## Ride-on floor scrubber: product brief

**Who needs it, and why**
- Cleaning crews in shops, schools and small warehouses. Walk-behind machines are too slow for them, and large ride-ons don't fit their doors and aisles.
- One seated driver of up to 100 kg washes and dries the floor in one pass.

**What it must do**
- Scrub a path of at least 450 mm, and take up the dirty water behind it, on the straight and in turns.
- Carry at least 70 L of clean water, and hold all of it again once dirty.
- Reach at least 5 km/h.
- Climb 10 % ramps between jobs, fully laden, and stay parked on them.
- Turn round in an aisle 2.1 m wide.
- Stay upright at any steering angle with the pedal down.
- Steer with one hand, at no more than 80 N, even at a standstill.
- Clean for 2 hours on one charge.
- Stop driving when the driver leaves the seat. One button stops everything.

**Limits**
- Passes a 900 mm door; at most 1,800 mm long and 1,250 mm high.
- At most 250 kg without water and driver.
- Indoors, 5 to 40 °C, always wet with mild detergent, and knocked against shelves and walls.
- The cleaner changes the brush and takes off the water pick-up without tools.

**Must fit**
- The customers' 24 V chargers, whose leads end in SB50 plugs.

**Making it**
- 500 machines a year.
- We build cleaning machines and work mainly in sheet metal.
- There is no money for large steel mould tools, and assembly is by hand.

## Design

## What the brief loads on to three wheels

At the limits, the machine weighs 250 + 80 (water) + 100 (driver) = 430 kg, or 4,220 N. A 10 % ramp takes 420 N, and rolling about 84 N more: 504 N in all. Batteries over the rear axle, with driver and water ahead of it, leave about 38 % on the front wheel, or 1,600 N.

The door allows 900 mm. The squeegee gets 800, which is 150 beyond each side of a 500 mm brush.

## Where brush, drive and water go

| Choice | Taken | Rejected | Why it loses |
|---|---|---|---|
| Drive | rear axle with differential | driven, steered front wheel | at a damp-floor friction of 0.3 it grips 480 N and needs 504; the rear grips 785 |
| Brush | one 500 mm disc between the wheels | disc ahead of the front wheel | the front wheel's front edge lies 1,390 mm from the tail; 500 more makes 1,890, and the limit is 1,800 |
| Tanks | dirty above clean | side by side | 70 kg of water would move about 270 mm sideways during work |
| Steering | chain, 15 to 38 teeth | direct column | 151 N at the knob instead of 60 |
| Lifts | wire ropes | rigid rods | a rod holds the brush at one height; a slack rope lets it float |

Stacking raises the full water load, so stability needs its own check. The seat is part of the upper tank. That tank hinges 90° at the rear and uncovers the batteries.

## Turning round without tipping

The wheelbase is 810 mm and the fork turns 70° each way. The machine turns about a point 810 / tan 70° = 295 mm from its centreline. The nose sweeps 1.13 m and the squeegee at most 0.74 m, so it needs an aisle of 1.87 m.

Turning the loaded wheel on the spot takes 1,600 N × 0.8 × 12.5 mm = 16 N m. I allow 19. Through the chain that is 7.5 N m, or 60 N at the spinner knob's 126 mm.

With the centre of mass at about 650 mm, the machine tips at 149 / 650 × 9.81 = 2.2 m/s². At 6 km/h and 25° of fork it sees 1.6. Beyond 25° a cam and sensor hold the speed to 30 %. At 40 % and full lock the machine would turn at 0.67 / 0.295 = 2.3 rad/s, which still throws its mass across the tipping line with 1.9; at 30 % that falls to 1.9 × 0.75² = 1.1. Spun to 35° while still at 6 km/h, it sees 2.5 and tips, so the limit must set in sooner. Slowing to it takes at least 430 × 1.17 / (80 / 0.115) = 0.7 s, and a quick hand reaches full lock, half a turn of the wheel, before that. So the steering also needs a damper; its strength and the limit's start have to be worked out, within the 80 N.

## Motors against floor

- **Traction:** 504 N × 0.115 m = 58 N m. The transaxle gives 28 N m continuously and 80 at peak, so the motor's heating limits the climb, and how long a ramp it bears has to be worked out. Its brake holds 4 × 19.75 / 0.115 = 687 N.
- **Brush:** about 27 kg of deck rests on it: 265 N × 0.35 × 0.2 m = 19 N m, against 22 rated.
- **Deck lift:** 265 N on a 500 N actuator. A new brush lands 26 mm down, and one worn to 12 mm of bristle at 54. The stroke ends at 60.
- **Squeegee lift:** 118 N × 200 / 62 = 380 N, against 900.

## A plate to carry it, shells to hold water

The chassis is one 5 mm plate with 35 mm flanges. Ignoring all weight ahead, 1,600 N × 578 mm gives 207 MPa beside the brush motor's window, and 1,600 N × 748 mm gives 260 at the axle hangers. S355 yields at 355, but jolts and fatigue have still to be worked out.

The turbine draws up to 17 kPa, and the upper tank must bear it all if its relief valve sticks. On the tank's 370 × 490 mm flank, 8 mm of HDPE then sees 0.41 × 0.017 × 370² / 8² = 15 MPa. At 6 mm it would be 27, which is beyond yield. HDPE weakens towards 40 °C and creeps, so 8 mm isn't shown to hold either: wall and ribs have to be worked out for both. The lower tank bears no vacuum and has 6 mm.

| Pieces | Material | Process, and what it asks |
|---|---|---|
| Both tanks, column shell, lid | HDPE, 5 to 8 mm | rotomoulded: cheap moulds, round edges, nuts and inserts set afterwards |
| Chassis, hangers | S355 | laser and brake; tabs in slots place the welded plates |
| Post, deck plate, squeegee carrier | S235 | laser; the post is bent |
| Fork | S235 flat bar | two bends, axle hole drilled in line |
| Steering shafts, fork spindle | C45 | turned |
| Footplate, squeegee beam and walls | stainless 304 | laser; the walls are rolled; the footplate is tread plate, ground flat where the column, pedal and washers lie |
| Deck cover, battery tray | ABS, 3 mm | vacuum formed, with draft |
| Blades, skirt | natural rubber | cut from flat sheet |
| Rear wheels | PA6-GF30, steel hub, rubber tyre | small mould; the tyre is cured on |

The tanks lie aslant in two-part moulds, so each half draws off one flank and its hollow without loose pieces.

The main bought parts are the transaxle, brush gearmotor, turbine, actuators, front wheel, chain, bearings, brush, castors, batteries and switchgear.

## Water on the floor, and back

Solution runs through a filter and valve into the brush. The squeegee trails on a pivot that swings 30° each way. Castors set its height, and two rollers stand just inside the blades' tips. Two hand knobs hold it in slots open to the rear, so it slides off for cleaning. A float switch stops the turbine when the upper tank is full, and a float ball backs it up.

## Leads that cross moving joints

The harness runs in a channel under the footplate and up inside the steering post. Loops cross to the deck and past the tank's hinge. In the motor well the looms keep to the front wall and one corner, because the brush motor moves forward as the deck sinks. Hoses for suction, drain and exhaust run down the rear.

Key and emergency stop lie in series in the control supply. Opening either cuts every drive, and the brake closes. The seat switch feeds the drive's interlock.

## Building and servicing

1. Weld and coat the chassis; fit steering, transaxle, wheels and electrics.
2. Hang the lift arms, screw down the battery tray, and lower the clean tank over the post.
3. Hang the deck; add footplate, column and dash.
4. Put in the batteries, hinge on the upper tank, and slide in the squeegee.

The brush twists off three studs, and the deck's cover comes off by four knobs. The upper tank must be empty before it is tilted, so a toggle latch on its right flank holds it down, with a sign that says so.

## Verdicts

The model that follows still lacks the wider squeegee, the smaller lock, the steering damper, the speed limit's earlier start, the clean tank's overflow, the skirt's longer slots, the squeegee's higher lift and the rest of the footplate's tread. All of them hold up its release, and so do the buyer's answer on the batteries and all that has still to be worked out. The chocks and the latch's sign aren't drawn.

| Target | Verdict |
|---|---|
| Path 450 mm | met: 500 |
| Water taken up | straight: to be tested, with 150 mm spare each side. Full lock: missed, as the lowered brush reaches a radius of about 750 mm and the blade at most 721. The squeegee must be wider and the lock smaller, within door and aisle; both have to be worked out |
| 70 L, all held again | missed by estimate: 78 L clean, 89 L dirty to the brim. The float switch stops the turbine about 110 mm below the brim, or 3.2 × 4.8 × 1.1 dm = 17 L, which leaves 72. The clean tank must overflow at 70 L, at a height that has to be worked out; whether the upper one then holds it all has to be measured, as the 72 is an estimate |
| 5 km/h | met: 6.0 |
| 10 % ramp, and parking | peak torque is enough, 58 of 80 N m, but the climb isn't shown until the motor's heating is worked out. Parking is missed with one wheel on a slippery patch; grip to be tested. At the ramp's foot the raised castors clear by only 4 mm, so the squeegee must lift higher |
| Aisle 2.1 m | met as drawn: 1.87; to be worked out again with the smaller lock and wider squeegee |
| Upright | missed if the wheel is spun at speed: 2.5 of 2.2 m/s². Steady, to be tested: 1.6, at 25° of fork |
| 80 N steering | to be tested: 60, and the damper adds to it |
| 2 h per charge | missed at full load: at most 80 usable Ah / 80 A = 1 h. A second pair of batteries adds 66 kg and breaks the mass limit. Would the buyer pay for lithium batteries of 160 usable Ah, if the chargers suit them? Whether they fit the battery well has to be checked |
| Seat and stop button | met |
| 900 mm door | met as drawn: 800; to be checked again with the wider squeegee |
| 1,800 × 1,250 mm | met: about 1,550 × 1,130 |
| 250 kg | not shown yet: 210 specified, but my sum of the pieces is nearer 226, and the damper and wider squeegee add to it. It has to be summed again with them, and the first machine is weighed |
| 5 to 40 °C | to be tested, once the upper tank's wall and ribs are worked out for 40 °C; for growth, the rear tank bolts slide 6 mm each way in their slots, and 30 K needs about 5 |
| Wet floors and detergent | to be tested |
| Knocks | to be tested: the deck stands 41 mm outside the body and has no roller, and the tank's latch stands 10 mm out on the right |
| No tools | met for brush and squeegee |
| SB50 charger | met |
| 500 a year, by hand, no large steel moulds | moulds: met, as the large plastic pieces are rotomoulded or vacuum formed. Assembly time and cost have to be worked out |

There are four more weak spots. A blocked hose would bring the upper tank's flanks near their limit, so a relief valve high in its rear wall opens at 12 kPa, where they see 15 × 12 / 17 = 11 MPa. Its 28 mm bore then passes 0.6 × 616 mm² × 141 m/s = 52 L/s, and all 600 W of the turbine could move no more than 600 / 12 = 50. The parking brake acts through the differential, so one wheel on a slippery patch weakens it: chocks for both rear wheels come with the machine, to be set when it is parked on a ramp. The skirt is reset as the brush wears, but its slots give 11 mm and the deck sinks 28 further, which would press it 13 mm into the floor: the slots must be longer. A smooth footplate would be slippery, so it is tread plate; its grip under wet soles must be tested. The model still leaves it smooth for 110 mm behind the column and 48 mm along each side, where feet land too: the tread must run on there.

design.py (build123d, millimetres) builds the pieces and their assembly, and ends with product, the parts list, where each made piece names the folder of its shop programs. Its other words: bodies: what moves as one, the first standing still; joins: how the copies of a body hold; joints: a tree, each at 0 in the pose drawn; stops: copies that meet at the end of a range; loops: pins that close a linkage; couples: gears, screws, belts and cables; rolls: how it runs on the floor; cables: drawn only; order: each copy with the way it comes from, and how far; show: about six seconds of the product at work; along: threaded on before the wire is fixed; carries: the load of its use; yearly: how many are made in a year; spec: the ratings, loads, sizes and flows of such a product; drives: what moves each axis; tools: tool points with their payload. Part 1 of 5:

FILE: design.py
"""Ride-on floor scrubber. x runs to the rear from the rear axle, -y is the driver's left, z is up from the floor."""

import functools
import math

from build123d import *


# ---- Tanks
HALF = 272  # half the body's width
TANK_WALL, VACUUM_WALL = 6, 8  # the lower tank, and the upper, which bears the turbine's 17 kPa if its relief valve sticks
SHELL_WALL = 5  # column shell and lid
EDGE, TANK_EDGE = 5, 10  # radius on moulded edges; the tanks' is more than their wall
INNER_R, MELT_MORE = 2.2, {TANK_WALL: 1.1, VACUUM_WALL: 2.05}  # the radius that the melt leaves behind a tight edge, and what it adds behind a round one
# The tanks lie aslant in their two-part moulds, so that each half draws off one flank and its scoop: degrees forward, and to the right
PULL_FORE, LOWER_PULL_SIDE, UPPER_PULL_SIDE = 9, 16, 20
NOSE, TAIL = -1008, 243  # the bumper's crown before rounding; the rear face
FOOT_Z, SILL_Z, BUMPER_Z, ARCH_R = 301, 203, 125, 138
SEAM_X, SEAM_LOW, SEAM_HIGH, SEAM_GAP = -226, 550, 669, 3
SEAM_LEAN = PULL_FORE + 1  # of the step in the seam
RIM_Z, SEAT_Z, SEAT_HALF = 1045, 728, 201
SEAT_LEAN = UPPER_PULL_SIDE + 1  # of the seat well's sides
FRONT_X, FRONT_LEAN, LEG_CROWN, LEG_SWEEP = -552, 4, 1200, 44  # the wall behind the driver's legs, at the footplate
BACK_X, BACK_LEAN, REAR_LEAN = -128, 3, 4
RIB_HALF, RIB_HIGH, RIB_ROUND = 180, 48, 8
RIB_DEEP = (1.5, 5.5)  # at a rib's upper and lower edge: the upper is shallow, and shrinks clear of the mould
LEG_RIBS = [371 + 81 * k for k in range(4)]
BACK_RIBS = [821 + 84 * k for k in range(3)]
# Sections through the scoops in the flanks, from the front: x, upper and lower edge, depth
LOWER_SCOOP = [(-345, 505, 400, 0), (-290, 516, 384, 4), (-205, 518, 372, 9.5), (-90, 510, 350, 8), (30, 499, 326, 4), (160, 486, 300, 0)]
UPPER_SCOOP = [(-180, 760, 682, 0), (-145, 776, 666, 5), (-100, 786, 658, 11), (-10, 802, 657, 9), (80, 817, 658, 4.5), (180, 834, 660, 0)]
SCOOP_BANK, SCOOP_RUN_OUT = [(0, 0), (0.08, 0.17), (0.18, 0.56), (0.28, 0.91), (0.38, 1), (0.5, 1)], 0.4  # share of the height and of the depth, from an edge to the middle
FILLER = Plane(origin=(-326, -HALF + 1, 673), x_dir=(1, 0, 0), z_dir=(0, -1, 1))
FILLER_SIZE, FILLER_BACK, FILLER_PORTS = (176, 94), -219, [(-48, 44), (42, 64)]  # the boss, and y of its back; along its face, bore
FILLER_NOTCH = [(-460, 600), (-417, 730, 24), (-150, 754), (-150, 600)]  # in the upper tank's left flank
GAUGE_ENDS = [(-419, 250), (-377, 585)]  # level tube, x and z
GAUGE_DEEP = 6  # no deeper than the flank shrinks from the mould
LEVEL_TUBE_D, LEVEL_TUBE_WALL, GAUGE_STAND, GAUGE_EYE = 12, 1.5, 7, 16
GAUGE_HOLE_D, GAUGE_SEAT = 14, 1.5  # a rubber grommet seals each elbow, and its flange lies under it
WELL_HALF, WELL_FRONT, WELL_REAR = 194, -218, 182  # battery well, at its foot
MOTOR_WELL, MOTOR_WELL_FRONT, BAY_HALF, BAY_REAR = (-150, 100), -440, 72, 211  # at their feet: the motor's well, and the bay for the squeegee's actuator
HARNESS_WAY, CORE_DRAFT = (50, 24), 2  # half width and height of a channel over the chassis
FLOAT_SLOT = (13, 8)  # for M6 screws into the mouldings, which grow with warmth; a large washer covers it
WASHER = 1.6
LUG_Y, LUG_WIDE, LUG_R, LID_PIVOT = 120, 32, 18, (-108, 1078)
LID_Z, LID_TOP, LID_ROD_D = 1057, 1130, 8
LID_BUSH_D = 12
LIP_REACH, LIP_THICK, LIP_PRESS = 21, 5, 2  # the lid gasket's lip
TURBINE_AT, TURBINE_Z, POCKET_R = (50, 0), 690, 98
BARB_D, BARB_BORE = 38, 33  # for 38 mm hose
HORN_Y, HORN_DROP, HORN_LONG, TUNNEL_Y = -60, 62, 100, -30  # the turbine's exhaust, and the inner side of its way out under the tank
EXHAUST_CLIP_AT, EXHAUST_CLIP_REACH = (-66, 330), 34  # y and z on the lower tank's rear
CHANNEL_FLOOR, CHANNEL_DEEP, CHANNEL_SLOPE = 45, 19, 11  # an upright channel stiffens the upper tank's rear against the vacuum: half its floor, depth, degrees of its banks

TANK_REAR = Plane(origin=(TAIL, 0, SEAM_LOW + SEAM_GAP), x_dir=(0, 1, 0), z_dir=(math.cos(math.radians(REAR_LEAN)), 0, math.sin(math.radians(REAR_LEAN))))
INLET_AT, DRAIN_AT, DRAIN_CLIP_AT = (0, 440), (88, 36), (180, 456)  # across and up the upper tank's rear
DRAIN_FALL, DRAIN_LONG, INLET_SPIGOT = 10, 45, (44, 22)
RELIEF_AT, RELIEF_D = (-180, 450), 32  # the vacuum relief valve, on the upper tank's rear, above the water
LATCH_X, LATCH_Z, LATCH_HOLES = -370, (634, 700), [(-20, 0), (20, 0)]  # on the right flank: the latch on the lower tank, its keeper on the upper
HATCH = [(x, y, 30) for x, y in [(-56, -190), (156, -190), (156, 190), (-56, 190)]]  # opening under the lid
HINGE_Y, HINGE_OFF, HINGE_SHEET, HINGE_SCREWS, TILT = 182, 26, 4, (34, 68), 90  # open, the tank lies 35 degrees past its balance
HINGE_WIDE, HINGE_HOLE, HINGE_SLOT = (64, 47), 10.3, 17  # lower and upper leaf; the lower slides across to meet the upper
HINGE_AT = (TAIL + HINGE_OFF, SEAM_LOW + 2)
STAY_AT = (-160, -150)  # under the upper tank
LID_SWING = 109.3
TURBINE_EARS = [(TURBINE_AT[0] + 84 * math.cos(math.radians(a)), 84 * math.sin(math.radians(a))) for a in (0, 120, 240)]
GASKET, MUFFLER = (110, 56, 10), (156, 90, 20)  # foam rings: outside, inside, height
STANDPIPE_D, STANDPIPE_WALL = 50, 3
LEVEL_SWITCH_AT, SWITCH_FLOAT_Z, SWITCH_TRAVEL = (TURBINE_AT[0] + 75, 38), 220, 12  # it has switched before the ball has risen 5 of its 47
BALL_AT, BALL_TRAVEL = (-72, 0, -62), 47  # the float ball at rest, from the standpipe's top
SEAT_SCREWS, SEAT_SWITCH_X, PILLAR_D = [(-280, -130), (-280, 130)], -330, 24  # a hollow pillar ties the seat's floor to the underside, and takes the switch's lead
PADS = [(x, way * y, z) for x, y, z in [(-462, 150, SEAM_HIGH), (-340, 140, SEAM_HIGH), (60, 233, SEAM_LOW)] for way in (-1, 1)]  # carry the upper tank
FOOT_SHEET = 3
TREAD = (22, 6, 1.5)  # long, wide, high; they still have to run on to the sides, to the rear and up to the column, flat only under the column, the pedal and the washers
TREADS = [(x, y) for x in range(-900, -599, 30) for y in range(-195, 196, 30) if x > -700 or y < -130]
FOOT_SCREWS = [(x, way * y) for x, y in [(-945, 142), (-824, 226), (-560, 238)] for way in (-1, 1)]
PEDAL_AT, PEDAL_RISE = (-770, 180), 24
PEDAL_SCREWS = [(PEDAL_AT[0] + 30, PEDAL_AT[1] + y) for y in (-22, 22)]
PEDAL_LEAD, LEAD_GROOVE_END, LEAD_GROOVE, LEAD_HOLE_D = (PEDAL_AT[0] - 75, PEDAL_AT[1]), (-810, 56), (22, 7), 16  # the pedal's lead runs under the footplate in a round groove: radius and depth
OUTLET_AT = (-160, 242, SILL_Z)  # in the sill's floor, which lies below the filter and the valve
TAP_AT, SUMP_AT, SUMP_D = (-810, 152), (146, 240, 220), 16  # a tap drains each side of the bumper (x and z), a plug each corner behind the wheels

# ---- Column
COLUMN_REAR, COLUMN_Z, POST_ROOM, POST_FRONT = -813, 304, 66, -944
DASH_SLOPE = 11
DASH = Plane(origin=(COLUMN_REAR, 0, 885), x_dir=(math.cos(math.radians(DASH_SLOPE)), 0, -math.sin(math.radians(DASH_SLOPE))), z_dir=(math.sin(math.radians(DASH_SLOPE)), 0, math.cos(math.radians(DASH_SLOPE))))
# Level sections through the head: z, its nose and the radius there, its front corners (x, y, radius), half its width at the rear
HEAD = [(700, -1044, 280, (-987, 158, 46), 112), (950, -1088, 420, (-1032, 194, 46), 90)]
HEAD_EDGE = [(-1100, 742), (-1004, 742, 50), (-942, 803, 110), (-760, 826)]  # its lower edge, from the side
INSERT_D, INSERT_LONG, BOSS_MORE = 10, 14, 0.3  # heat-set M6, in cored bosses, whose wall grows a little thicker
LAMP_X, LAMP_Z, LAMP_SCREW = -977, 400, 83
SHELL_SCREWS, SHELL_SEAT, ACCESS_D = [(-848, 421), (-848, 785)], 75, 26  # x and z; y of the wall that they clamp

DASH_SCREWS = [(x, way * y) for x, y in [(-172, 124), (-27, 90)] for way in (-1, 1)]
KEY_AT, DASH_HOLE_D = (-196, 68), 46
METER_AT, HORN_AT, ROCKERS = (-112, 0), (-76, 44), [(-76, -42 + 28 * k) for k in range(3)]
COVER_SHEET = 2
COVER_SCREWS = [(way * 81, z) for z in (340, 600, 850) for way in (-1, 1)]
STALK_AT, FLOW_KNOB_AT, STOP_AT = (-45, 849), (-45, 522), (28, 690)
CHARGE_AT, CHARGE_PITCH, CHARGE_LEAD_AT, CHARGE_HOLE_D, GROMMET_D = (30, 560), 19, (30, 622), 16, 12  # SB50 socket on the cover, its mouth down
VENTS_AT, VENT, VENT_PITCH = (0, 321), (72, 5), 10  # they air and drain the column below the board
BOARD_Z, BOARD_SIZE, BOARD_THICK, BOARD_STAND = 440, (100, 140), 1.6, 50  # on the post, behind the steering shaft; its sockets face the cover
BOARD_PLUGS = {"supply": (-35, -54), "harness": (-10, -56), "turn": (14, -58), "pedal": (30, -58), "lamp": (44, -4), "flow": (31, 60), "stalk": (17, 60), "dash": (-4, 60), "key": (-33, 58)}
BOARD_HOLES = [(u * (BOARD_SIZE[0] / 2 - 5), v * (BOARD_SIZE[1] / 2 - 5)) for u in (-1, 1) for v in (-1, 1)]

# ---- Chassis
PLATE, PLATE_BEND = 5, 6
THIN, THIN_BEND = 3, 3
MID, MID_BEND = 4, 4
STOUT, HEAVY = 8, 10  # plates that carry threads
TAB, TAB_HIGH, TAB_PLAY = 20, 4.5, 0.2  # plates that are welded on edge stand in slots by such tabs
POST_TAB_X, KEEL_TABS, CROSS_TAB_Y, PANEL_TABS, MAST_TAB_Y = -860, (30, 170), 130, (-400, -260), 40
CHASSIS_Z, CHASSIS_HALF = 240, 200
CHASSIS_TOP, CHASSIS_REAR = CHASSIS_Z + PLATE, 226
RECESS_HALF, RECESS_LEAN = CHASSIS_HALF + 3, LOWER_PULL_SIDE + 1  # the recess under the tank, at its ceiling
RECESS_PLAN = [(-964, 80, 80), (-920, RECESS_HALF - 20, 80), (-720, RECESS_HALF, 300)]
FLANGE_X, FLANGE_DEEP, CROSS_WIDE, KEEL_LONG, KEEL_Y = -730, 35, 60, 200, 76
MOTOR_WINDOW, LEAD_WINDOW, ROPE_WINDOW = (-428, -232, -70, 70, 24), (28, 76, 482, 542, 12), (156, 190, -46, 46, 15)
WELD_NUT = {6: (11, 5, 8), 8: (14, 6.5, 10.5)}  # DIN 929: across flats, height, hole in the sheet
TANK_BOLTS = [(x, way * y) for x, y in [(-640, 150), (-480, 150), (207, 160)] for way in (-1, 1)]
TANK_SLEEVE, TANK_SLOTS = (12, 5.5), [(9, 13), (18, 16), (24, 16)]  # the front pair places the tank; the others slide on sleeves, by 30 K of growth
POST_HALF, POST_WEB, POST_TOP, SHELF_Z = POST_ROOM - 1, POST_FRONT + 3, 870, 560
HANGER_Y, HANGER_Z, HANGER_BOLT, HANGER_LEG, HANGER_WIDE = 168, 141, 32, 60, 42
WEB_Y = HANGER_Y - (HANGER_WIDE + PLATE) / 2  # a web closes the inner side of each hanger
PANEL_Y, PANEL_X, MAST_X = 97, -222, 203  # outer faces of the electrics panel and the rear mast
BATTERY, BATTERY_X, TRAY_WALL, TIE_Y = (172, 330, 220), -35, 3, 180
TRAY_PLAY, TRAY_SCREWS = 0.8, [(u * 100, v * 60) for u in (-1, 1) for v in (-1, 1)]
FILTER_AT, VALVE_AT, LUG_PITCH = (146, 122), (78, 122), 56
SOUNDER_AT, SOUNDER_REACH = (-150, -135), 52  # the horn hangs in the open under the chassis
CONTROLLER_AT = (-355, 608)
CONTACTORS = [(-402 + 50 * k, 520) for k in range(3)]
BREAKERS = [(-402 + 50 * k, 445) for k in range(3)]
TERMINALS_AT = (-402, 368)
CLIP_AT, CLIP_REACH = (-190, 52), 15  # holds the traction motor's leads
PANEL_SCREWS = [(CONTROLLER_AT[0] + u, CONTROLLER_AT[1]) for u in (-66, 66)] + [(x, z + v) for x, z in [*CONTACTORS, *BREAKERS, TERMINALS_AT] for v in (-29, 29)]

# ---- Steering
FORK_X, CHAIN_CENTRES, CROSS_Z, RAKE, LOCK = -810, 96, 685, 17, 70
SHAFT_X = FORK_X - CHAIN_CENTRES
RAKED = Pos(SHAFT_X, 0, CROSS_Z) * Rot(0, RAKE, 0)  # z runs up the steering shaft from the universal joint
SHAFT_D, END_HOLE, YOKE_LONG, YOKE_PIN, YOKE_PIN_D = 20, 22, 41, 31, 6
TUBE_D, TUBE_BORE, TUBE_SEAT, TUBE_FROM, TUBE_TO, TUBE_SHELVES = 38, 28, 7, 44, 280, (80, 135)
HUB_AF, HUB_LONG, HUB_FROM, HUB_WASHER = 36, 45, 283, 4
HUB_GROOVE_D, HUB_GROOVE = 33, (6, 9)  # the wheel's nylon fills it
SPACER_D, SPACER_BORE, SPACER_END, SPACER_RELIEF = 25, 21, 23.4, 3
TIGHT = 0.02  # a bearing seat is this much under its ring
SLIDE = 0.02  # a shaft is this much under the hub that slides on to it
KEY_WIDE, KEY_SEAT, KEY_TOP = 6, 3.5, 12.8  # ISO 773 on a 20 mm shaft
RIM_R, RIM_GRIP, RIM_UP, SPOKE_UP, BOSS_TOP = 150, 14, 78, 30, 66  # heights from the hub's foot
WHEEL_TURN, SPINNER_R = 40, 126
CHAIN_PITCH, ROLLER_D, TOOTH_WIDE, TEETH = 9.525, 6.35, 5.3, (15, 38)  # ISO 606 06B-1
STEERED = 4 * 360 / TEETH[1]
CROWN_Z, FORK_SHEET, FORK_INSIDE, SPINDLE_FLANGE, SPINDLE_BOLT = 213, 8, 100, 6, 18
FORK_WIDE, FORK_LEG, FORK_BEND, AXLE_HOLE_D = 60, 137, 12, 20.5
SPROCKET_Z = CROWN_Z + SPINDLE_FLANGE
HOUSING_D, HOUSING_Z, HOUSING_LONG, STOP_R = 66, 234, 51, 43
STOP_ANGLE = LOCK + 2 * math.degrees(math.asin(6.5 / STOP_R))  # two M8 heads meet
HOUSING_SCREWS = [(STOP_R * math.cos(math.radians(a)), STOP_R * math.sin(math.radians(a))) for a in (STOP_ANGLE, -STOP_ANGLE, 33, -33, 180)]
FLANGE_BOLT, FLANGE_HIGH = 45, 33.3  # UCFL204
CAM_Z, CAM_HUB, CAM_R, CAM_LOBE = CHASSIS_TOP + FLANGE_HIGH, 17, 30, 50  # the lobe lies under the sensor while the fork is within 25 degrees of straight
SENSOR_Y, SENSOR_GAP, SENSOR_LONG, SENSOR_BRACKET_Z, SENSOR_TAB = 25, 2, 45, 305, 12
TENSIONER_AT, TENSIONER_D, TENSIONER_LONG, TENSIONER_OFF, CHAIN_SLANT = (SHAFT_X + 28, 50), 25, 23, 3, 21  # an eccentric, drawn slack: half a turn presses the chain's run in by 6
LOWER_SHAFT_Z = 199
FRONT_R = 100

# ---- Rear wheels
WHEEL_R, WHEEL_WIDE, WHEEL_Y, WHEEL_RIM, WHEEL_FACE, HUB_IN = 115, 70, 217, 94, 65, 5
WHEEL_WALL, DISH_Z, SPOKE_Z, SPOKE_HALF, SPOKE_GROOVE, SPOKE_TURN = 3.5, 53, 63, 14, 1.5, 30  # the dish's floor; a spoke's crest, half width and groove; degrees from upright
TYRE_KEY_R, TYRE_KEY_THICK, TYRE_KEYS = 101, 3, 24  # a toothed flange round the rim locks the tyre both ways

# ---- Lifts
LINK_LONG, LINK_WIDE, LINK_THICK, LINK_EYE, LINK_PLAY = 200, 24, 6, 10, 0.25
LIFT_BAR_D, LIFT_BAR_TAP, LIFT_ARM, ROPE_HOLE_D = 14, 16, 62, 5  # at this arm the bar lies plumb under its actuator
TOWER_HOLES, TOWER_HIGH, DRIVER_HOLE_D = (20, 60), 78, 16
ARM_WIDE, ARM_EYE, ARM_PIVOT = 30, 14, 12  # the deck's upper links and a web between them are one frame, which takes a knock from the side
ARM_WEB_CLEAR, ARM_NOTCH = 32, (120, 70)  # the web keeps clear of the towers, and of the water hose
ACTUATOR_Z, ACTUATOR_SHUT, ACTUATOR_SPACER = 520, 205, 13
DECK_ROPE_X, SQUEEGEE_ROPE_X = (x - MID - ACTUATOR_SPACER - 10 for x in (PANEL_X, MAST_X))

# ---- Brush deck
DECK_X, DECK_Z, DECK_UP, DECK_DOWN = -400, 134, 20, 60  # a new brush lands 26 down, and one worn to 12 mm of bristle 54
DECK_PIVOT_X, DECK_TOWER_Y = -640, 101
DECK_DROP = CHASSIS_Z - sum(TOWER_HOLES) - DECK_Z
DECK_TOWER_X = DECK_PIVOT_X + math.sqrt(LINK_LONG**2 - DECK_DROP**2)
DECK_CORNERS = [(-281, 130), (-133, 308), (133, 308), (281, 130)]  # the cover's lower band, from the brush's axis
DECK_ROUND, COVER_WALL, COVER_LEDGE, COVER_FOOT = 24, 3, 106, 72
SKIRT_THICK, SKIRT_Z, STRAP_THICK, STRAP_Z = 3, (30, 104), 1.5, (70, 99)
STRAP_SCREW_Z, STRAP_END = 86, 30
SKIRT_SLOT = 11  # behind the strap; the skirt is set higher as the brush wears
COVER_VENT_D, COVER_VENT_Z = 8, 119
DECK_KNOBS = [(u * 94, v * 248) for u in (-1, 1) for v in (-1, 1)]
DECK_WINDOW = (-172, 172, -132, 30)  # in the cover's left half
MOTOR_BOLT, MOTOR_OFF, SPOUT_X = 45, 50, -90
BRUSH_D, BRUSH_TOP, BRUSH_LIFT, STUD_R, TWIST = 500, 84, 26, 55, 16
CATCH_THICK, CATCH_BARB, CATCH_ARC = 5, 0.7, (-18, 3, 8)  # a sprung finger beside each keyhole: its root, barb and tip in degrees
COUPLING_D, COUPLING_BORE, COUPLING_R, COUPLING_THICK, COUPLING_BUSH = 110, 48, 42, 10, (14, 16)  # a rubber disc lets the brush tilt 3 degrees and follow the floor
COUPLING_COLLAR, COUPLING_Z = (20, 2), BRUSH_TOP + 0.1 + HEAVY

# ---- Squeegee
SWING_X, SWING, SWING_Z, SWING_TOWER_X, SWING_TOWER_Y, PEG_R, PEG_D, PEG_LONG = 78, 30, 100, 115, 22, 42, 20, 66
SWING_TUBE, SWING_TUBE_D, SWING_TUBE_BORE, SWING_PIN_D, PEG_STAY_Z = (96, 192), 35, 23, 30, 199
BEAM_Z, BLADE_Z, WALL_Z, SQUEEGEE_DOWN = 101, 45, 69, 60
CARRIER_Z = BEAM_Z + STOUT
CARRIER_RISE = CARRIER_Z - SWING_Z
CARRIER_TOWER_X = SWING_TOWER_X + math.sqrt(LINK_LONG**2 - CARRIER_RISE**2)
FRONT_ARC, REAR_ARC = (-384, 702), (-119, 503)  # centre and radius of the faces that the blades lie on
BLADE_THICK, BAND_THICK, SQUEEGEE_HALF = 4, 4, 400  # two bands inside the channel clamp the blades to its walls
FRONT_WALL_SPAN, REAR_WALL_SPAN = 29.7, 44.5  # degrees to each side, where the channel ends open
FRONT_SPAN = 33.5  # the blades run on beyond it until their tips meet, and the vacuum draws these together
FRONT_PITCH, REAR_PITCH, BAND_SCREW_Z = 13.5, 20, 85  # degrees between the five screws of a band
STUB_X, STUB_D, STUB_WALL = 353, 38, 2
ROLLER_AT, CLAMP_AT, CASTOR_AT = (237, 338), (303, 218), (428, 180)
CASTOR_Z, CASTOR_TRAIL, CASTOR_DROP, CASTOR_STEM = 115, 22, 41, 45  # as set, the castors land once the blades have bent by 4; their stems screw 15 higher as the blades wear
BRACKET_FOOT, BRACKET_RISER, BRACKET_RISE, BRACKET_WIDE = 316, 344, 28, 40
BRACKET_SCREWS = [(BRACKET_FOOT + 10, y) for y in (-10, 10)]
CLAMP_SLOT, STUB_SLOT = 9, 43


# ---- Helpers
BASE = (Align.CENTER, Align.CENTER, Align.MIN)
HANG = (Align.CENTER, Align.CENTER, Align.MAX)


def sin(degrees):
    return math.sin(math.radians(degrees))


def cos(degrees):
    return math.cos(math.radians(degrees))


def tan(degrees):
    return math.tan(math.radians(degrees))


def at_z(z):
    return Plane.XY.offset(z)


def at_y(y):
    """Sketch in x and z at this y; it extrudes towards -y."""
    return Plane.XZ.offset(-y)


def at_x(x):
    """Sketch in y and z at this x; it extrudes towards +x."""
    return Plane.YZ.offset(x)


def facing(point, way, x_dir=None):
    """The place of a piece whose z axis points this way."""
    return Plane(origin=point, x_dir=x_dir, z_dir=way).location


def both(points):
    """An outline that is symmetric about its first axis, from one half."""
    return [*points, *((p[0], -p[1], *p[2:]) for p in reversed(points) if p[1])]


def outline(points, plane=Plane.XY, grow=0):
    """A face through corners (u, v) or (u, v, radius), with every edge moved outward by grow."""
    if sum(a[0] * b[1] - a[1] * b[0] for a, b in zip(points, points[1:] + points[:1])) < 0:
        points = points[::-1]
    corners = [Vector(p[0], p[1]) for p in points]
    ways = [(b - a).normalized() for a, b in zip(corners, corners[1:] + corners[:1])]
    arcs = []
    for k, (p, corner) in enumerate(zip(points, corners)):
        a, b = ways[k - 1], ways[k]
        turn = math.atan2(a.cross(b).Z, a.dot(b))
        corner += Vector(a.Y + b.Y, -a.X - b.X).normalized() * (grow / math.cos(turn / 2))
        radius = max((p[2] if len(p) > 2 else 0) + grow * math.copysign(1, turn), 0)
        reach = radius * math.tan(abs(turn) / 2)
        arcs.append((corner - a * reach, corner + (b - a) * (radius * math.tan(abs(turn) / 4) / 2 / math.cos(turn / 2)), corner + b * reach))
    edges = []
    for arc, following in zip(arcs, arcs[1:] + arcs[:1]):
        if (arc[0] - arc[2]).length > 1e-6:
            edges.append(Edge.make_three_point_arc(*arc))
        if (arc[2] - following[0]).length > 1e-6:
            edges.append(Edge.make_line(arc[2], following[0]))
    return plane * Face(Wire(edges))


def frame(u0, u1, v0, v1, radius=0):
    """The corners of a rectangle."""
    return [(u0, v0, radius), (u1, v0, radius), (u1, v1, radius), (u0, v1, radius)]


def pocket(points, plane, depth, radius, grow=0, draft=0, over=300):
    """A cutter that goes depth below the plane and stands over above it, with a round edge at its floor, from which it widens by the draft."""
    with BuildPart() as cutter:
        extrude(outline(points, plane.offset(-depth - grow), grow * tan(45 - draft / 2)), depth + grow + over, taper=-draft)
        if radius + grow:
            fillet(cutter.faces().sort_by(Axis(plane.origin, plane.z_dir))[0].edges(), radius + grow)
    return cutter.part


def ridges(part, least=25, way=1):
    """The outside edges of a solid where its faces meet at more than this angle; with way = -1, its inside edges."""
    owners, found = {}, []
    for face in part.faces():
        for edge in face.edges():
            owners.setdefault(edge, []).append(face)
    for edge, faces in owners.items():
        if len(faces) == 2:
            a, b = (face.normal_at(edge @ 0.5) for face in faces)
            if a.get_angle(b) > least and way * a.cross(b).dot(edge % 0.5) > 0:
                found.append(edge)
    return found


def within(edges, x=(-2000, 2000), y=(-2000, 2000), z=(-2000, 2000)):
    """The edges whose middle lies in these ranges; y counts on both sides."""
    return [e for e in edges if all(lo <= v <= hi for v, (lo, hi) in zip(((e @ 0.5).X, abs((e @ 0.5).Y), (e @ 0.5).Z), (x, y, z)))]


def bent(points, thick, radius, plane=Plane.XY):
    """The section of a bent sheet along a centre line, with this inside radius."""
    corners, sides = [Vector(p) for p in points], ([], [])
    ways = [(b - a).normalized() for a, b in zip(corners, corners[1:])]
    for corner, a, b in zip(corners, ways[:1] + ways, ways + ways[-1:]):
        turn = math.atan2(a.cross(b).Z, a.dot(b))
        left = Vector(-a.Y - b.Y, a.X + b.X).normalized() * (thick / 2 / math.cos(turn / 2))
        for side, way in zip(sides, (1, -1)):
            p = corner + left * way
            side.append((p.X, p.Y, radius + thick * (way * turn < 0) if abs(turn) > 1e-6 else 0))
    return outline(sides[0] + sides[1][::-1], plane)


def section(points):
    """Half the section of a round piece, as (radius, z) or (radius, z, rounding)."""
    return outline(points, Plane.XZ)


def turned(points):
    with BuildPart() as piece:
        revolve(section(points), Axis.Z)
    return piece.part


def bore(places, d, depth):
    """Cutters for holes that go down the z axis of these places."""
    return [place * Solid.make_cylinder(d / 2, depth + 1, Plane.XY.offset(-depth)) for place in places]


def down(points, z):
    return [Pos(x, y, z) for x, y in points]


def up(points, z):
    return [Pos(x, y, z) * Rot(180, 0, 0) for x, y in points]


def mirrored(point):
    return [(point[0], -point[1]), point]


def tabs(points, thick, z=0, way=-1, turn=0):
    """Tabs that stand up (1) or hang down (-1) from a plate's edge at z; they are long in x, or in y if turned by 90."""
    return [Pos(x, y, z + way * TAB_HIGH / 2) * Rot(0, 0, turn) * Solid.make_box(TAB, thick, TAB_HIGH, Plane(origin=(-TAB / 2, -thick / 2, -TAB_HIGH / 2))) for x, y in points]


def slots(points, thick, turn=0):
    """Cutters for the slots of such tabs, through a plate that lies on z = 0."""
    long, wide = TAB + TAB_PLAY, thick + TAB_PLAY
    return [Pos(x, y) * Rot(0, 0, turn) * Solid.make_box(long, wide, PLATE, Plane(origin=(-long / 2, -wide / 2, 0))) for x, y in points]


def sector(radii, z, angles):
    """A part of a ring; each of the three is a range."""
    with BuildPart() as ring:
        revolve(Rot(0, 0, angles[0]) * section(frame(*radii, *z)), Axis.Z, angles[1] - angles[0])
    return ring.part


# ---- The rotomoulded bodies. Each form gives the outside at w = 0, and the room inside a wall of w.
PLAN = both([(NOSE, 0, 900), (NOSE + 40, HALF - 18, 140), (-640, HALF, 2000), (TAIL, HALF, 20)])
LOWER_SIDE = [(-1100, BUMPER_Z), (-690, BUMPER_Z, 14), (-690, SILL_Z, 30), (0, SILL_Z), (0, 220), (188, 220, 20), (298, 292)]
LEG_WALL = Plane(origin=(FRONT_X, 0, FOOT_Z), x_dir=(cos(FRONT_LEAN), 0, -sin(FRONT_LEAN)), z_dir=(sin(FRONT_LEAN), 0, cos(FRONT_LEAN)))
LEG_CREST = LEG_WALL.location * Pos(LEG_CROWN * (math.hypot(1, LEG_SWEEP / (HALF + 2)) - 1), 0, 0)
BACKREST = Pos(BACK_X, 0, RIM_Z) * Rot(0, BACK_LEAN, 0)
BUMPER_NOTCH = [(-175, 80), (-118, 192, 22), (118, 192, 22), (175, 80)]
STEERING_WAY = frame(POST_FRONT, -755, -POST_ROOM - 4, POST_ROOM + 4, 6)
CEILING = [(-300, 100), (300, 100), (300, CHASSIS_TOP), (HARNESS_WAY[0], CHASSIS_TOP, 30), (0, CHASSIS_TOP + HARNESS_WAY[1], 40), (-HARNESS_WAY[0], CHASSIS_TOP, 30), (-300, CHASSIS_TOP)]  # of the recess, across it
GRIP_NOTCH = [(-69, -30), (-48, 14, 8), (48, 14, 8), (69, -30)]


def tank_edge(w):
    """The radius on a tank's edges, or behind them."""
    return TANK_EDGE - w + MELT_MORE[w] if w else TANK_EDGE


def draw(side):
    """The way in which the upper half of a tank's mould leaves, for each millimetre that it rises."""
    return Vector(-tan(PULL_FORE), tan(side) / cos(PULL_FORE), 1)


def seam(gap=0):
    """The lower tank's top, from the tail to the front; the upper tank's underside lies a gap above it."""
    foot = SEAM_X + (SEAM_HIGH - SEAM_LOW) * tan(SEAM_LEAN)
    return [(foot + gap, SEAM_LOW + gap, 18 - gap), (SEAM_X + gap, SEAM_HIGH + gap, 14 + gap)]


def leg_block(w):
    """All that lies behind the crowned wall at the driver's legs."""
    with BuildPart() as block:
        extrude(outline(both([(0, 0, LEG_CROWN), (LEG_SWEEP, HALF + 2, 70), (1000, HALF + 2)]), LEG_WALL.offset(-150), -w), 1000)
    return block.part


def scoop(sections, side, w):
    """A hollow in a flank, whose banks blend into it, and which fades out towards the rear."""
    bank = SCOOP_BANK + [(1 - u, v) for u, v in reversed(SCOOP_BANK[:-1])]
    with BuildPart() as cutter:
        for x, top, low, deep in sections:
            line = [Vector(SCOOP_RUN_OUT - v * (deep + SCOOP_RUN_OUT * (deep > 0)), top + u * (low - top)) for u, v in bank]
            ways = [Vector(0, -1), *((b - a).normalized() for a, b in zip(line, line[2:])), Vector(0, -1)]
            points = [(side * (HALF + p.X + w * way.Y), p.Y - w * way.X) for p, way in zip(line, ways)]
            with BuildSketch(at_x(x)):
                with BuildLine():
                    Spline(points, tangents=[(0, -1), (0, -1)])
                    Polyline(points[-1], (side * (HALF + 20), low), (side * (HALF + 20), top), points[0])
                make_face()
        loft()
    return cutter.part


def rib_floor(z, w):
    """The section of the wall behind a rib whose middle lies at this height, as depth and height: its floor falls away in a curve."""
    upper, lower = (deep + w for deep in RIB_DEEP)
    half = RIB_HIGH / 2 - RIB_ROUND
    radius = (2 * half) ** 2 / (2 * (lower - upper))
    depth = lambda v: (upper + radius - math.sqrt(radius**2 - (half - v) ** 2), z + v)
    with BuildSketch() as floor:
        with BuildLine():
            ThreePointArc(depth(40), depth(0), depth(-40))
            Polyline(depth(-40), (60, z - 40), (60, z + 40), depth(40))
        make_face()
    return floor.sketch.face()


def rib(wall, z, half, crown, w):
    """A long recess in a wall whose x runs into the tank and whose z runs up it; the wall is flat, or crowned with this radius."""
    axis = Axis((crown, 0, 0), (0, 0, 1))
    with BuildPart() as behind:
        if crown:
            revolve((Plane.XZ * rib_floor(z, w)).rotate(axis, -12), axis, 24)
        else:
            extrude(Plane.XZ * rib_floor(z, w), half + 30, both=True)
    with BuildPart() as cutter:
        extrude(outline(frame(-half, half, z - RIB_HIGH / 2, z + RIB_HIGH / 2, 14), at_x(-30), w), 75)
        add(behind.part, mode=Mode.SUBTRACT)
        fillet(within(ridges(cutter.part), x=(0, 60)), RIB_ROUND + w)
    return wall * cutter.part


def filler_boss(w):
    long, wide = FILLER_SIZE
    with BuildPart() as boss:
        extrude(outline(frame(-long / 2, long / 2, -wide / 2, wide / 2, 42), FILLER.offset(-w), -w), -160)
        split(bisect_by=at_y(FILLER_BACK - w))
        fillet(ridges(boss.part), tank_edge(w))
    return boss.part


def wells(w):
    """For the motor, the batteries and the squeegee's actuator. Where the mould parts, their walls lean as it draws.."""
    way, (left, right) = draw(LOWER_PULL_SIDE), MOTOR_WELL
    upright = lambda *limits: extrude(outline(frame(*limits), at_z(200)), 500, mode=Mode.PRIVATE)
    leaning = lambda *limits: extrude(Pos(way * -10) * outline(frame(*limits), at_z(CHASSIS_TOP)), 465 * way.length, way, mode=Mode.PRIVATE)
    fore, side = w * math.hypot(1, way.X), w * math.hypot(1, way.Y)
    with BuildPart() as room:
        add(leaning(WELL_FRONT - fore, WELL_REAR + fore, -400, 400))
        add(upright(MOTOR_WELL_FRONT - w, 0, -400, right + w) & leaning(-600, 0, left - side, 400))
        add(upright(0, BAY_REAR + w, -BAY_HALF - w, 400) & leaning(0, 600, -400, BAY_HALF + side))
        fillet(ridges(room.part, way=-1), 14 - w)
        fillet(within(ridges(room.part), y=(0, 250), z=(300, 600)), 10 + w)
    return room.part


def chassis_room(w):
    """The recess in which the chassis nests, with the harness channel and the wells above it.."""
    lean = tan(RECESS_LEAN)
    knee, foot = CHASSIS_TOP + (RECESS_HALF - WELL_HALF) / lean, RECESS_HALF + (CHASSIS_TOP - 100) * lean
    with BuildPart() as shafts:
        extrude(outline([(-foot, 100), (foot, 100), (WELL_HALF, knee, 100), (WELL_HALF, 690), (-WELL_HALF, 690), (-WELL_HALF, knee, 100)], at_x(-1000), w), 1300)
        add(wells(w), mode=Mode.INTERSECT)
        split(bisect_by=Plane(origin=(BAY_REAR, 0, SEAM_LOW + 5), z_dir=(0.3, 0, 1)), keep=Keep.BOTTOM)
    with BuildPart() as room:
        extrude(outline(CEILING, at_x(-1000), w), 700)
        extrude(outline(frame(-300, 300, 100, CHASSIS_TOP), at_x(-300), w), 600)
        for way in (-1, 1):
            side, slope = [(x, way * y, *radius) for x, y, *radius in [(RECESS_PLAN[0][0], -400), *RECESS_PLAN, (400, RECESS_HALF), (400, -400)]], Vector(0, -way * lean, 1)
            extrude(Pos(slope * -160) * outline(side, at_z(CHASSIS_TOP), w * slope.length), 200 * slope.length, slope, mode=Mode.INTERSECT)
        add(shafts.part)
        fillet(ridges(room.part, way=-1), tank_edge(w))
        fillet(within(ridges(room.part), x=(-1000, 290), z=(200, 520)), 8 + w)
    return room.part


def gauge_plane():
    """On the left flank, with x up along the level tube."""
    (x0, z0), (x1, z1) = GAUGE_ENDS
    return Plane(origin=((x0 + x1) / 2, -HALF, (z0 + z1) / 2), x_dir=(x1 - x0, 0, z1 - z0), z_dir=(0, -1, 0))


def gauge_groove():
    """The level tube's groove, which widens to an eye round each elbow."""
    r, end = GAUGE_EYE, GAUGE_HALF + GAUGE_EYE
    half = [(GAUGE_HALF - 34, 12, 30), (GAUGE_HALF - 8, r, 30), (end, r, r - 1)]
    return both([*((-u, v, radius) for u, v, radius in reversed(half)), *half])


def lead_groove(w):
    """From under the pedal to the opening for the steering.."""
    (radius, deep), run = LEAD_GROOVE, Vector(LEAD_GROOVE_END) - Vector(PEDAL_LEAD)
    r = radius + w
    return facing((*PEDAL_LEAD, FOOT_Z + radius - deep), run, (0, 0, 1)) * turned([(0, -r), (r, -r, r), (r, run.length), (0, run.length)])


@functools.cache
def lower_form(w):
    with BuildPart() as over_foot:
        extrude(outline(frame(-1100, -380, -350, 350), at_z(FOOT_Z - w)), 450)
        add(leg_block(w), mode=Mode.SUBTRACT)
        fillet(within(over_foot.edges(), x=(-600, -381), y=(0, HALF + 3), z=(FOOT_Z - w - 1, FOOT_Z + 1)), 18 + w)
    with BuildPart() as form:
        extrude(outline(PLAN, at_z(100), -w), 600)
        extrude(outline([*LOWER_SIDE, (298, SEAM_LOW), *seam(), (-1100, SEAM_HIGH)], Plane.XZ, -w), 300, both=True, mode=Mode.INTERSECT)
        with Locations(Pos(0, 0, WHEEL_R) * Rot(90, 0, 0)):
            Cylinder(ARCH_R + w, 600, mode=Mode.SUBTRACT)
        extrude(outline(BUMPER_NOTCH, at_x(-1050), w), 150, mode=Mode.SUBTRACT)
        add(over_foot.part, mode=Mode.SUBTRACT)
        add(chassis_room(w), mode=Mode.SUBTRACT)
        extrude(outline(STEERING_WAY, at_z(230), w), 100, mode=Mode.SUBTRACT)
        edges = ridges(form.part)
        corners = within(edges, x=(-140, 140), y=(235, 250), z=(200, 230)) + within(edges, x=(-975, -940), y=(140, 175), z=(BUMPER_Z - 1, BUMPER_Z + w + 1))
        fillet([e for e in corners if e.geom_type == GeomType.LINE and abs((e % 0.5).Z) < 0.01 and (abs((e % 0.5).Y) > 0.9) == ((e @ 0.5).X > -500)], 14 - w)
        fillet(within(ridges(form.part), x=(-1100, -980), z=(FOOT_Z - w - 1, FOOT_Z)), tank_edge(w) + 2)  # it runs round the footplate and up the leg wall's corners
        fillet(ridges(form.part, 10), tank_edge(w))
        add(filler_boss(w))
        fillet(ridges(form.part, 10, -1), 3 + w)
        add([scoop(LOWER_SCOOP, way, w) for way in (-1, 1)], mode=Mode.SUBTRACT)
        add([rib(LEG_CREST, (z - FOOT_Z) / cos(FRONT_LEAN), RIB_HALF, LEG_CROWN, w) for z in LEG_RIBS], mode=Mode.SUBTRACT)
        add([pocket(gauge_groove(), gauge_plane(), GAUGE_DEEP, 6, w), lead_groove(w)], mode=Mode.SUBTRACT)
        if w:
            fillet(ridges(form.part, 25), 4)
        with Locations(*(Pos(x, y, z - w) for x, y, z in PADS)):
            Cone(20, 10, SEAM_GAP, align=BASE)
    return form.part


def lug(y, w):
    (x, z), r = LID_PIVOT, LUG_R
    with BuildPart() as body:
        extrude(outline([(x - r, RIM_Z - 30), (x + 35, RIM_Z - 30), (x + r + 2, z + r, r - 1), (x - r, z + r, r - 1)], at_y(y), -w), LUG_WIDE / 2 - w, both=True)
        fillet(within(ridges(body.part), z=(RIM_Z - 20, 1200)), tank_edge(w))
    return body.part


def back_x(z):
    """The backrest at this height."""
    return BACK_X - (RIM_Z - z) * tan(BACK_LEAN)


def under_seat(w):
    """The room ahead of the seam's step, with the notch for the filler, whose roof falls inward at 38 degrees."""
    top, high, radius = seam(SEAM_GAP)[1]
    inward = Vector(0, cos(38), -sin(38))
    square = Plane(origin=(0, -HALF, high), x_dir=(1, 0, 0), z_dir=-inward)
    with BuildPart() as room:
        extrude(outline(frame(-700, -100, 500, high), Plane.XZ, w), 320, both=True)
        extrude(outline([(x, (z - high) * cos(38), *r) for x, z, *r in FILLER_NOTCH], square.offset(60), w), -200)
        fillet(within(ridges(room.part, way=-1), z=(high - 1, high + w + 1)), 14 - w)
        split(bisect_by=Plane(origin=(top, 0, high), z_dir=(cos(SEAM_LEAN), 0, sin(SEAM_LEAN))).offset(w), keep=Keep.BOTTOM)
        split(bisect_by=at_y(-HALF - 20), keep=Keep.BOTTOM)
        fillet(within(ridges(room.part), x=(-260, -200), y=(0, HALF + 15), z=(high - 1, 800)), radius + w)
    return room.part


def turbine_pocket(w):
    """Under the upper tank: the turbine's room, and the tunnel to the rear for its exhaust hose. Its left and rear walls lean as the mould draws.."""
    (x, y), r, way = TURBINE_AT, POCKET_R + w, draw(UPPER_PULL_SIDE + 1) - Vector(0.02, 0, 0)
    top, rear, left = at_z(TURBINE_Z + w), x + POCKET_R + w * (math.hypot(1, way.X) + way.X), y - POCKET_R - w * (math.hypot(1, way.Y) - way.Y)
    with BuildPart() as room:
        extrude(outline(frame(x, 320, left, 100), top), -170 * way.length, way)
        split(bisect_by=at_y(TUNNEL_Y + w))
        extrude(outline(frame(-200, rear, left, 300), top), -170 * way.length, way)
        extrude(outline(frame(x - r, 400, -300, y + r), top), -170, taper=-CORE_DRAFT, mode=Mode.INTERSECT)
        fillet(ridges(room.part, way=-1), 16 - w)
        fillet(within(ridges(room.part), x=(-100, 250), z=(560, 660)), 70 + w)
        fillet(within(ridges(room.part), x=(-100, 300), z=(TURBINE_Z - 1, 800)), 4 + w)
    return room.part


def armrest(w):
    """On the right; it sweeps up into the backrest."""
    with BuildPart() as body:
        extrude(outline([(-600, 700), (-100, 700), (-100, 900), (back_x(900) + 1.5, 900), (back_x(786) + 1.5, 786, 42), (-600, 772)], at_y(310), -w), 140)
        split(bisect_by=Plane(origin=(0, SEAT_HALF, SEAT_Z), z_dir=(0, cos(SEAT_LEAN), -sin(SEAT_LEAN))).offset(w))
        fillet(within(ridges(body.part), x=(-500, -120), y=(0, 290), z=(740, 885)), tank_edge(w) + 3)
    return body.part


@functools.cache
def upper_form(w):
    low, high = SEAM_LOW + SEAM_GAP, SEAM_HIGH + SEAM_GAP
    rear = Plane(origin=TANK_REAR.origin, x_dir=TANK_REAR.z_dir, z_dir=TANK_REAR.y_dir)
    shoulder = Plane(origin=(-135, 0, 864), x_dir=(0, 1, 0), z_dir=(cos(12.5), 0, sin(12.5)))
    flank = [(HALF, -500), (HALF, -7, 30), (253, 47, 20), (236, 290)]  # the shoulder rises towards the rear
    grip = Plane(origin=(-510, 0, high), x_dir=(0, -1, 0), z_dir=(-cos(12), 0, -sin(12)))
    with BuildPart() as form:
        extrude(outline(frame(-600, 300, low, RIM_Z), Plane.XZ, -w), 310, both=True)
        extrude(outline([(-700, SEAT_Z - w), (back_x(SEAT_Z - w) + w, SEAT_Z - w), (back_x(1200) + w, 1200), (-700, 1200)], Plane.XZ), 320, both=True, mode=Mode.SUBTRACT)
        add([armrest(w), armrest(w).mirror(Plane.XZ)])
        fillet(within(ridges(form.part, 10, -1), z=(700, 900)), 6 + w)
        extrude(outline([*flank, *((-y, *rest) for y, *rest in reversed(flank))], shoulder.offset(-600), -w), 1200, mode=Mode.INTERSECT)
        channel = [(-CHANNEL_DEEP, CHANNEL_FLOOR, 40), (0, CHANNEL_FLOOR + CHANNEL_DEEP / tan(CHANNEL_SLOPE), 40)]
        extrude(outline(both([*channel, (0, 320), (-1000, 320)]), rear.offset(-100), -w), 800, mode=Mode.INTERSECT)
        fillet(within(ridges(form.part), x=(190, 250), y=(225, 300), z=(low + 20, RIM_Z - 20)), 20 - w)
        add(leg_block(w), mode=Mode.INTERSECT)
        fillet(within(ridges(form.part, 10), x=(-470, -420), y=(250, 300), z=(600, 740)), 40 - w)
        add([under_seat(w), turbine_pocket(w)], mode=Mode.SUBTRACT)
        add(pocket(GRIP_NOTCH, grip, 34, 6, w, 12, 20), mode=Mode.SUBTRACT)
        add(facing((SEAT_SWITCH_X, 0, SEAT_Z), draw(UPPER_PULL_SIDE)) * Solid.make_cylinder(PILLAR_D / 2 + w, 120, at_z(-90)), mode=Mode.SUBTRACT)
        fillet(within(ridges(form.part), x=(-350, -305), y=(0, 40)), TANK_EDGE + 2 - w + w / 8)  # the pillar's mouths
        fillet(ridges(form.part, 10), tank_edge(w))
        add([lug(y, w) for y in (-LUG_Y, LUG_Y)])
        fillet(within(ridges(form.part, 10, -1), z=(RIM_Z - 20, 1200)), 6 + 1.15 * w)
        add([scoop(UPPER_SCOOP, way, w) for way in (-1, 1)], mode=Mode.SUBTRACT)
        add([rib(BACKREST, z - RIM_Z, RIB_HALF - 6, 0, w) for z in BACK_RIBS], mode=Mode.SUBTRACT)
        if w:
            fillet(ridges(form.part, 25), 4)
    return form.part


def lid_notches(w):
    """On each side, the room for a lug and a grip."""
    under = Plane(origin=(0, 0, LID_Z), x_dir=(1, 0, 0), z_dir=(0, 0, -1))
    grip = [(-64, LID_Z - 20), (-52, LID_Z + 27, 6), (52, LID_Z + 27, 6), (64, LID_Z - 20)]
    return [cutter for way in (-1, 1) for cutter in (pocket(frame(-200, LID_PIVOT[0] + 32, way * LUG_Y - LUG_WIDE / 2 - 3, way * LUG_Y + LUG_WIDE / 2 + 3, 4), under, 46, 3, w),
                                                     pocket(grip, Plane(origin=(70, way * 240, 0), x_dir=(-way, 0, 0), z_dir=(0, way, 0)), 16, 3, w))]


@functools.cache
def lid_form(w):
    with BuildPart() as form:
        loft([outline(frame(-136, 198, -240, 240, 16), at_z(LID_Z), -w), outline(frame(-116, 166, -220, 220, 16), at_z(LID_TOP + 10), -w)], ruled=True)
        crown = [(-300, LID_Z), (300, LID_Z), (300, LID_TOP - 21), (0, LID_TOP + 4, 1200), (-300, LID_TOP - 21)]
        extrude(outline(crown, at_x(-200), -w), 500, mode=Mode.INTERSECT)
        fillet(within(ridges(form.part), z=(LID_Z + 30, 1200)), 13 - w)
        if not w:
            fillet(within(ridges(form.part), z=(0, LID_Z + 1)), EDGE)
        add(lid_notches(w), mode=Mode.SUBTRACT)
        if w:
            fillet(ridges(form.part), INNER_R)
    return form.part


LAMP = Plane(origin=(LAMP_X, 0, LAMP_Z), x_dir=(0, -1, 0), z_dir=(-1, 0, 0))
SHELL_SEATS = [facing((x, way * SHELL_SEAT, z), (0, way, 0), (1, 0, 0)) for x, z in SHELL_SCREWS for way in (-1, 1)]


def lamp_rim(play=0):
    """The barrel outline of the headlamp's bezel."""
    half, high = 99 + play, 34 + play
    return [(-half, 11 - high, 16), (0, -high, 600), (half, 11 - high, 16), (half, high - 11, 16), (0, high, 600), (-half, high - 11, 16)]


def column_ring(z, front, crown, half, rear_half, radius, w):
    return outline(both([(front - 1.5 * crown, 0, 0.28 * half * half / crown), (front + crown, half, radius), (COLUMN_REAR + 20, rear_half)]), at_z(z), -w)


def head_ring(z, nose, bulge, corner, rear, w, steps=40):
    """A section of the column's head, whose sides, corners and front are faired into one curve."""
    ring = outline(both([(nose, 0, bulge), corner, (COLUMN_REAR + 20, rear)]), at_z(z), -w)
    front = Wire(ring.edges().sort_by(Axis.X)[:-1])
    points = [front @ (k / steps) for k in range(steps + 1)][::1 if (front @ 0).Y < 0 else -1]
    return Face(Wire([Edge.make_spline(points, parameters=list(range(steps + 1))), Edge.make_line(points[-1], points[0])]))


def insert_boss(w):
    """The cored hole for an insert at w = 0, and the blind boss that grows round it at a wall of w.."""
    skin = w + BOSS_MORE if w else 0
    return turned([(0, -INSERT_LONG - skin), (INSERT_D / 2 + skin, -INSERT_LONG - skin, 1.08 * skin), (INSERT_D / 2 + skin, 0), (0, 0)])


@functools.cache
def column_form(w):
    with BuildPart() as head:
        loft([head_ring(*ring, w) for ring in HEAD], ruled=True)
        extrude(outline([*HEAD_EDGE, (-760, 1000), (-1100, 1000)], Plane.XZ, -w), 300, both=True, mode=Mode.INTERSECT)
        fillet(within(ridges(head.part), x=(-1100, -800), z=(700, 850)), 11 - w)
    with BuildPart() as form:
        loft([column_ring(COLUMN_Z + w, -981, 5, 115, 107, 12, w), column_ring(860, -1002, 6, 131, 84, 12, w)], ruled=True)
        add(head.part)
        split(bisect_by=DASH.offset(-w), keep=Keep.BOTTOM)
        split(bisect_by=at_x(COLUMN_REAR - w), keep=Keep.BOTTOM)
        fillet(ridges(form.part, way=-1), 3 + w)
        fillet(within(ridges(form.part), x=(-1100, COLUMN_REAR - 10), z=(870, 950)), 1.5 if w else EDGE - 1)
        room = lambda x: SHELL_SEAT - SHELL_WALL + (x - SHELL_SCREWS[0][0] - 9) * tan(CORE_DRAFT)  # the shell's washers meet its wall at their rear edges
        extrude(outline(both([(POST_FRONT, room(POST_FRONT), 4), (-700, room(-700))]), at_z(280), w), 700, mode=Mode.SUBTRACT)  # room for the post
        add(pocket(lamp_rim(1), LAMP, 0, 0, w), mode=Mode.SUBTRACT)
        if w:
            fillet(ridges(form.part, 30), 1)
        add([place * insert_boss(w) for place in COLUMN_M6], mode=Mode.SUBTRACT)
    return form.part

# ---- Where fasteners and fittings sit on the mouldings; z points out of the wall
RIVET_NUT = {6: (9, 12, 26), 8: (11, 14, 30)}  # closed and sealed, in the tanks: shank, countersunk head, length as set
HINGE_LOW = [facing((TAIL, y, HINGE_AT[1]), (1, 0, 0), (0, 0, -1)) for y in (-HINGE_Y, HINGE_Y)]
HINGE_HIGH = [facing(Vector(HINGE_AT[0], y, HINGE_AT[1]) - TANK_REAR.z_dir * TANK_REAR.to_local_coords(Vector(HINGE_AT[0], 0, HINGE_AT[1])).Z, TANK_REAR.z_dir, TANK_REAR.y_dir) for y in (-HINGE_Y, HINGE_Y)]
UPPER_HINGE_OFF = TANK_REAR.to_local_coords(Vector(HINGE_AT[0], 0, HINGE_AT[1])).Z
LOWER_M8 = up(TANK_BOLTS, CHASSIS_TOP) + [place * Pos(v, 0, 0) for place in HINGE_LOW for v in HINGE_SCREWS]
EXHAUST_CLIP = facing((TAIL, EXHAUST_CLIP_AT[0] - EXHAUST_CLIP_REACH, EXHAUST_CLIP_AT[1]), (1, 0, 0), (0, 0, -1))
LATCHES = [facing((LATCH_X, HALF, z), (0, 1, 0), (-1, 0, 0)) for z in LATCH_Z]
LATCH_SCREWS = [place * Pos(x, y, 0) for place in LATCHES for x, y in LATCH_HOLES]
LOWER_M6 = down(FOOT_SCREWS + PEDAL_SCREWS, FOOT_Z) + [EXHAUST_CLIP] + LATCH_SCREWS[:2]
UPPER_M8 = [place * Pos(v, 0, 0) for place in HINGE_HIGH for v in HINGE_SCREWS]
STAY, DRAIN_CLIP = up([STAY_AT], SEAM_LOW + SEAM_GAP)[0], TANK_REAR.location * Pos(DRAIN_CLIP_AT)
UPPER_M6 = down(SEAT_SCREWS, SEAT_Z) + up(TURBINE_EARS, TURBINE_Z) + [STAY, DRAIN_CLIP] + LATCH_SCREWS[2:]
COLUMN_M6 = [DASH.location * Pos(p) for p in DASH_SCREWS] + [facing((COLUMN_REAR, y, z), (1, 0, 0)) for y, z in COVER_SCREWS]
GAUGE_HALF = math.dist(*GAUGE_ENDS) / 2
GAUGE_PORTS = [gauge_plane().location * Rot(0, 0, turn) * Pos(-GAUGE_HALF, 0, -GAUGE_DEEP) for turn in (0, 180)]
FILLER_CAPS = [FILLER.location * Pos(x, 0, 0) for x, _ in FILLER_PORTS]
INLET, DRAIN = TANK_REAR.location * Pos(*INLET_AT, -CHANNEL_DEEP) * Rot(0, 0, -90), TANK_REAR.location * Pos(*DRAIN_AT, (DRAIN_AT[0] - CHANNEL_FLOOR) * tan(CHANNEL_SLOPE) - CHANNEL_DEEP) * Rot(0, -CHANNEL_SLOPE, 0)
RELIEF = TANK_REAR.location * Pos(RELIEF_AT)
LAMP_SCREWS = [LAMP.location * Pos(x, 0, 0) for x in (-LAMP_SCREW, LAMP_SCREW)]
SUMPS = up(mirrored(SUMP_AT[:2]), SUMP_AT[2])
TAP_TAPER = (RECESS_PLAN[2][1] - RECESS_PLAN[1][1]) / (RECESS_PLAN[2][0] - RECESS_PLAN[1][0])
TAPS = [facing((TAP_AT[0], way * (RECESS_HALF + (TAP_AT[0] - RECESS_PLAN[2][0]) * TAP_TAPER + (CHASSIS_TOP - TAP_AT[1]) * tan(RECESS_LEAN)), TAP_AT[1]),
               (TAP_TAPER, -way, -tan(RECESS_LEAN)), (way, TAP_TAPER, 0)) for way in (-1, 1)]
LUGS = [facing((LID_PIVOT[0], way * (LUG_Y + LUG_WIDE / 2), LID_PIVOT[1]), (0, way, 0)) for way in (-1, 1)]
LID_ROD_END = 236
LID_ROD = facing((LID_PIVOT[0], LID_ROD_END, LID_PIVOT[1]), (0, 1, 0))

# Drilled after moulding: places, diameter, depth
LOWER_HOLES = [(GAUGE_PORTS, GAUGE_HOLE_D, 11), (SUMPS + TAPS, SUMP_D, 11), ([Pos(OUTLET_AT) * Rot(180, 0, 0)], 16, 11),
               *(([place], d, 9) for place, (_, d) in zip(FILLER_CAPS, FILLER_PORTS))]
UPPER_HOLES = [([INLET], INLET_SPIGOT[0], 11), ([DRAIN], BARB_D, 11), ([RELIEF], RELIEF_D, 11), (up([TURBINE_AT], TURBINE_Z), STANDPIPE_D, 11), (up([LEVEL_SWITCH_AT], TURBINE_Z), 10, 13),
               (LUGS, LID_BUSH_D, LUG_WIDE + 4)]
LOWER_NUTS, UPPER_NUTS = [(LOWER_M8, 8), (LOWER_M6, 6)], [(UPPER_M8, 8), (UPPER_M6, 6)]
LID_WALLS = [LID_ROD_END, *(way * LUG_Y + side * (LUG_WIDE / 2 + 3) + 1 + SHELL_WALL * (side > 0) for way in (1, -1) for side in (1, -1))]
LID_HOLES = [([LID_ROD * Pos(0, 0, y - LID_ROD_END) for y in LID_WALLS], LID_ROD_D - 0.1, 11)]
COLUMN_HOLES = [([place * Pos(0, 0, 36) for place in SHELL_SEATS], ACCESS_D, 23), (SHELL_SEATS, 10, 9), (LAMP_SCREWS, 5, 9), ([LAMP.location], 12, POST_FRONT - LAMP_X + 5),
                ([DASH.location * Pos(KEY_AT)], 32, 9), ([facing((POST_FRONT, 45, 885), (1, 0, 0))], 14, 10)]


def borings(holes):
    return [cutter for places, d, depth in holes for cutter in bore(places, d, depth)]


def nut_seats(nuts, wall):
    """Cutters for the countersunk holes of rivet nuts."""
    seat = lambda shank, head, _: turned([(0, 1), (head / 2 + 1, 1), (shank / 2, (shank - head) / 2), (shank / 2, -wall - 3), (0, -wall - 3)])
    return [place * seat(*RIVET_NUT[d]) for places, d in nuts for place in places]


def make_solution_tank():
    with BuildPart() as tank:
        add(lower_form(0))
        add(borings(LOWER_HOLES) + nut_seats(LOWER_NUTS, TANK_WALL), mode=Mode.SUBTRACT)
        add(lower_form(TANK_WALL), mode=Mode.SUBTRACT)
    return tank.part


def make_recovery_tank():
    with BuildPart() as tank:
        add(upper_form(0))
        add(borings(UPPER_HOLES) + nut_seats(UPPER_NUTS, VACUUM_WALL), mode=Mode.SUBTRACT)
        extrude(outline(HATCH, at_z(RIM_Z)), -VACUUM_WALL - 2, mode=Mode.SUBTRACT)
        add(upper_form(VACUUM_WALL), mode=Mode.SUBTRACT)
    return tank.part


def make_lid():
    with BuildPart() as lid:
        add(lid_form(0))
        add(borings(LID_HOLES), mode=Mode.SUBTRACT)
        add(lid_form(SHELL_WALL), mode=Mode.SUBTRACT)
    return lid.part


def make_column_shell():
    with BuildPart() as shell:
        add(column_form(0))
        add(borings(COLUMN_HOLES), mode=Mode.SUBTRACT)
        add(column_form(SHELL_WALL), mode=Mode.SUBTRACT)
    return shell.part


# ---- Chassis weldment. Its tapped holes are listed as (places, thread).
CLINCH_STUDS = [(x, y + way * LUG_PITCH / 2) for x, y in (FILTER_AT, VALVE_AT) for way in (-1, 1)] + [(CLIP_AT[0], CLIP_AT[1] + CLIP_REACH), SOUNDER_AT]
TIES = mirrored((BATTERY_X, TIE_Y))
TRAY_TAPS = [(BATTERY_X + x, y) for x, y in TRAY_SCREWS]
CHASSIS_TAPS = [(TIES, 8), (TRAY_TAPS, 4), ([TENSIONER_AT], 6)]
DRIVER_HOLES = [facing((DECK_PIVOT_X, way * CHASSIS_HALF, -TOWER_HOLES[0]), (0, way, 0)) for way in (-1, 1)]  # in line with the upper deck links' pivots
PANEL_TAB_AT, MAST_TAB_AT = [(x, PANEL_Y - MID / 2) for x in PANEL_TABS], mirrored((-MID / 2, MAST_TAB_Y))
POST_HOLES = [facing((x, way * POST_HALF, z - CHASSIS_TOP), (0, way, 0)) for x, z in SHELL_SCREWS for way in (-1, 1)]
TOWER_TAPS = [facing((0, -HEAVY / 2, z), (0, -1, 0)) for z in TOWER_HOLES]
BOARD_TAPS = [facing((POST_WEB + THIN, u, BOARD_Z + v - CHASSIS_TOP), (1, 0, 0)) for u, v in BOARD_HOLES]
PANEL_TAPS = [facing((x, PANEL_Y, z - CHASSIS_TOP), (0, 1, 0)) for x, z in PANEL_SCREWS]
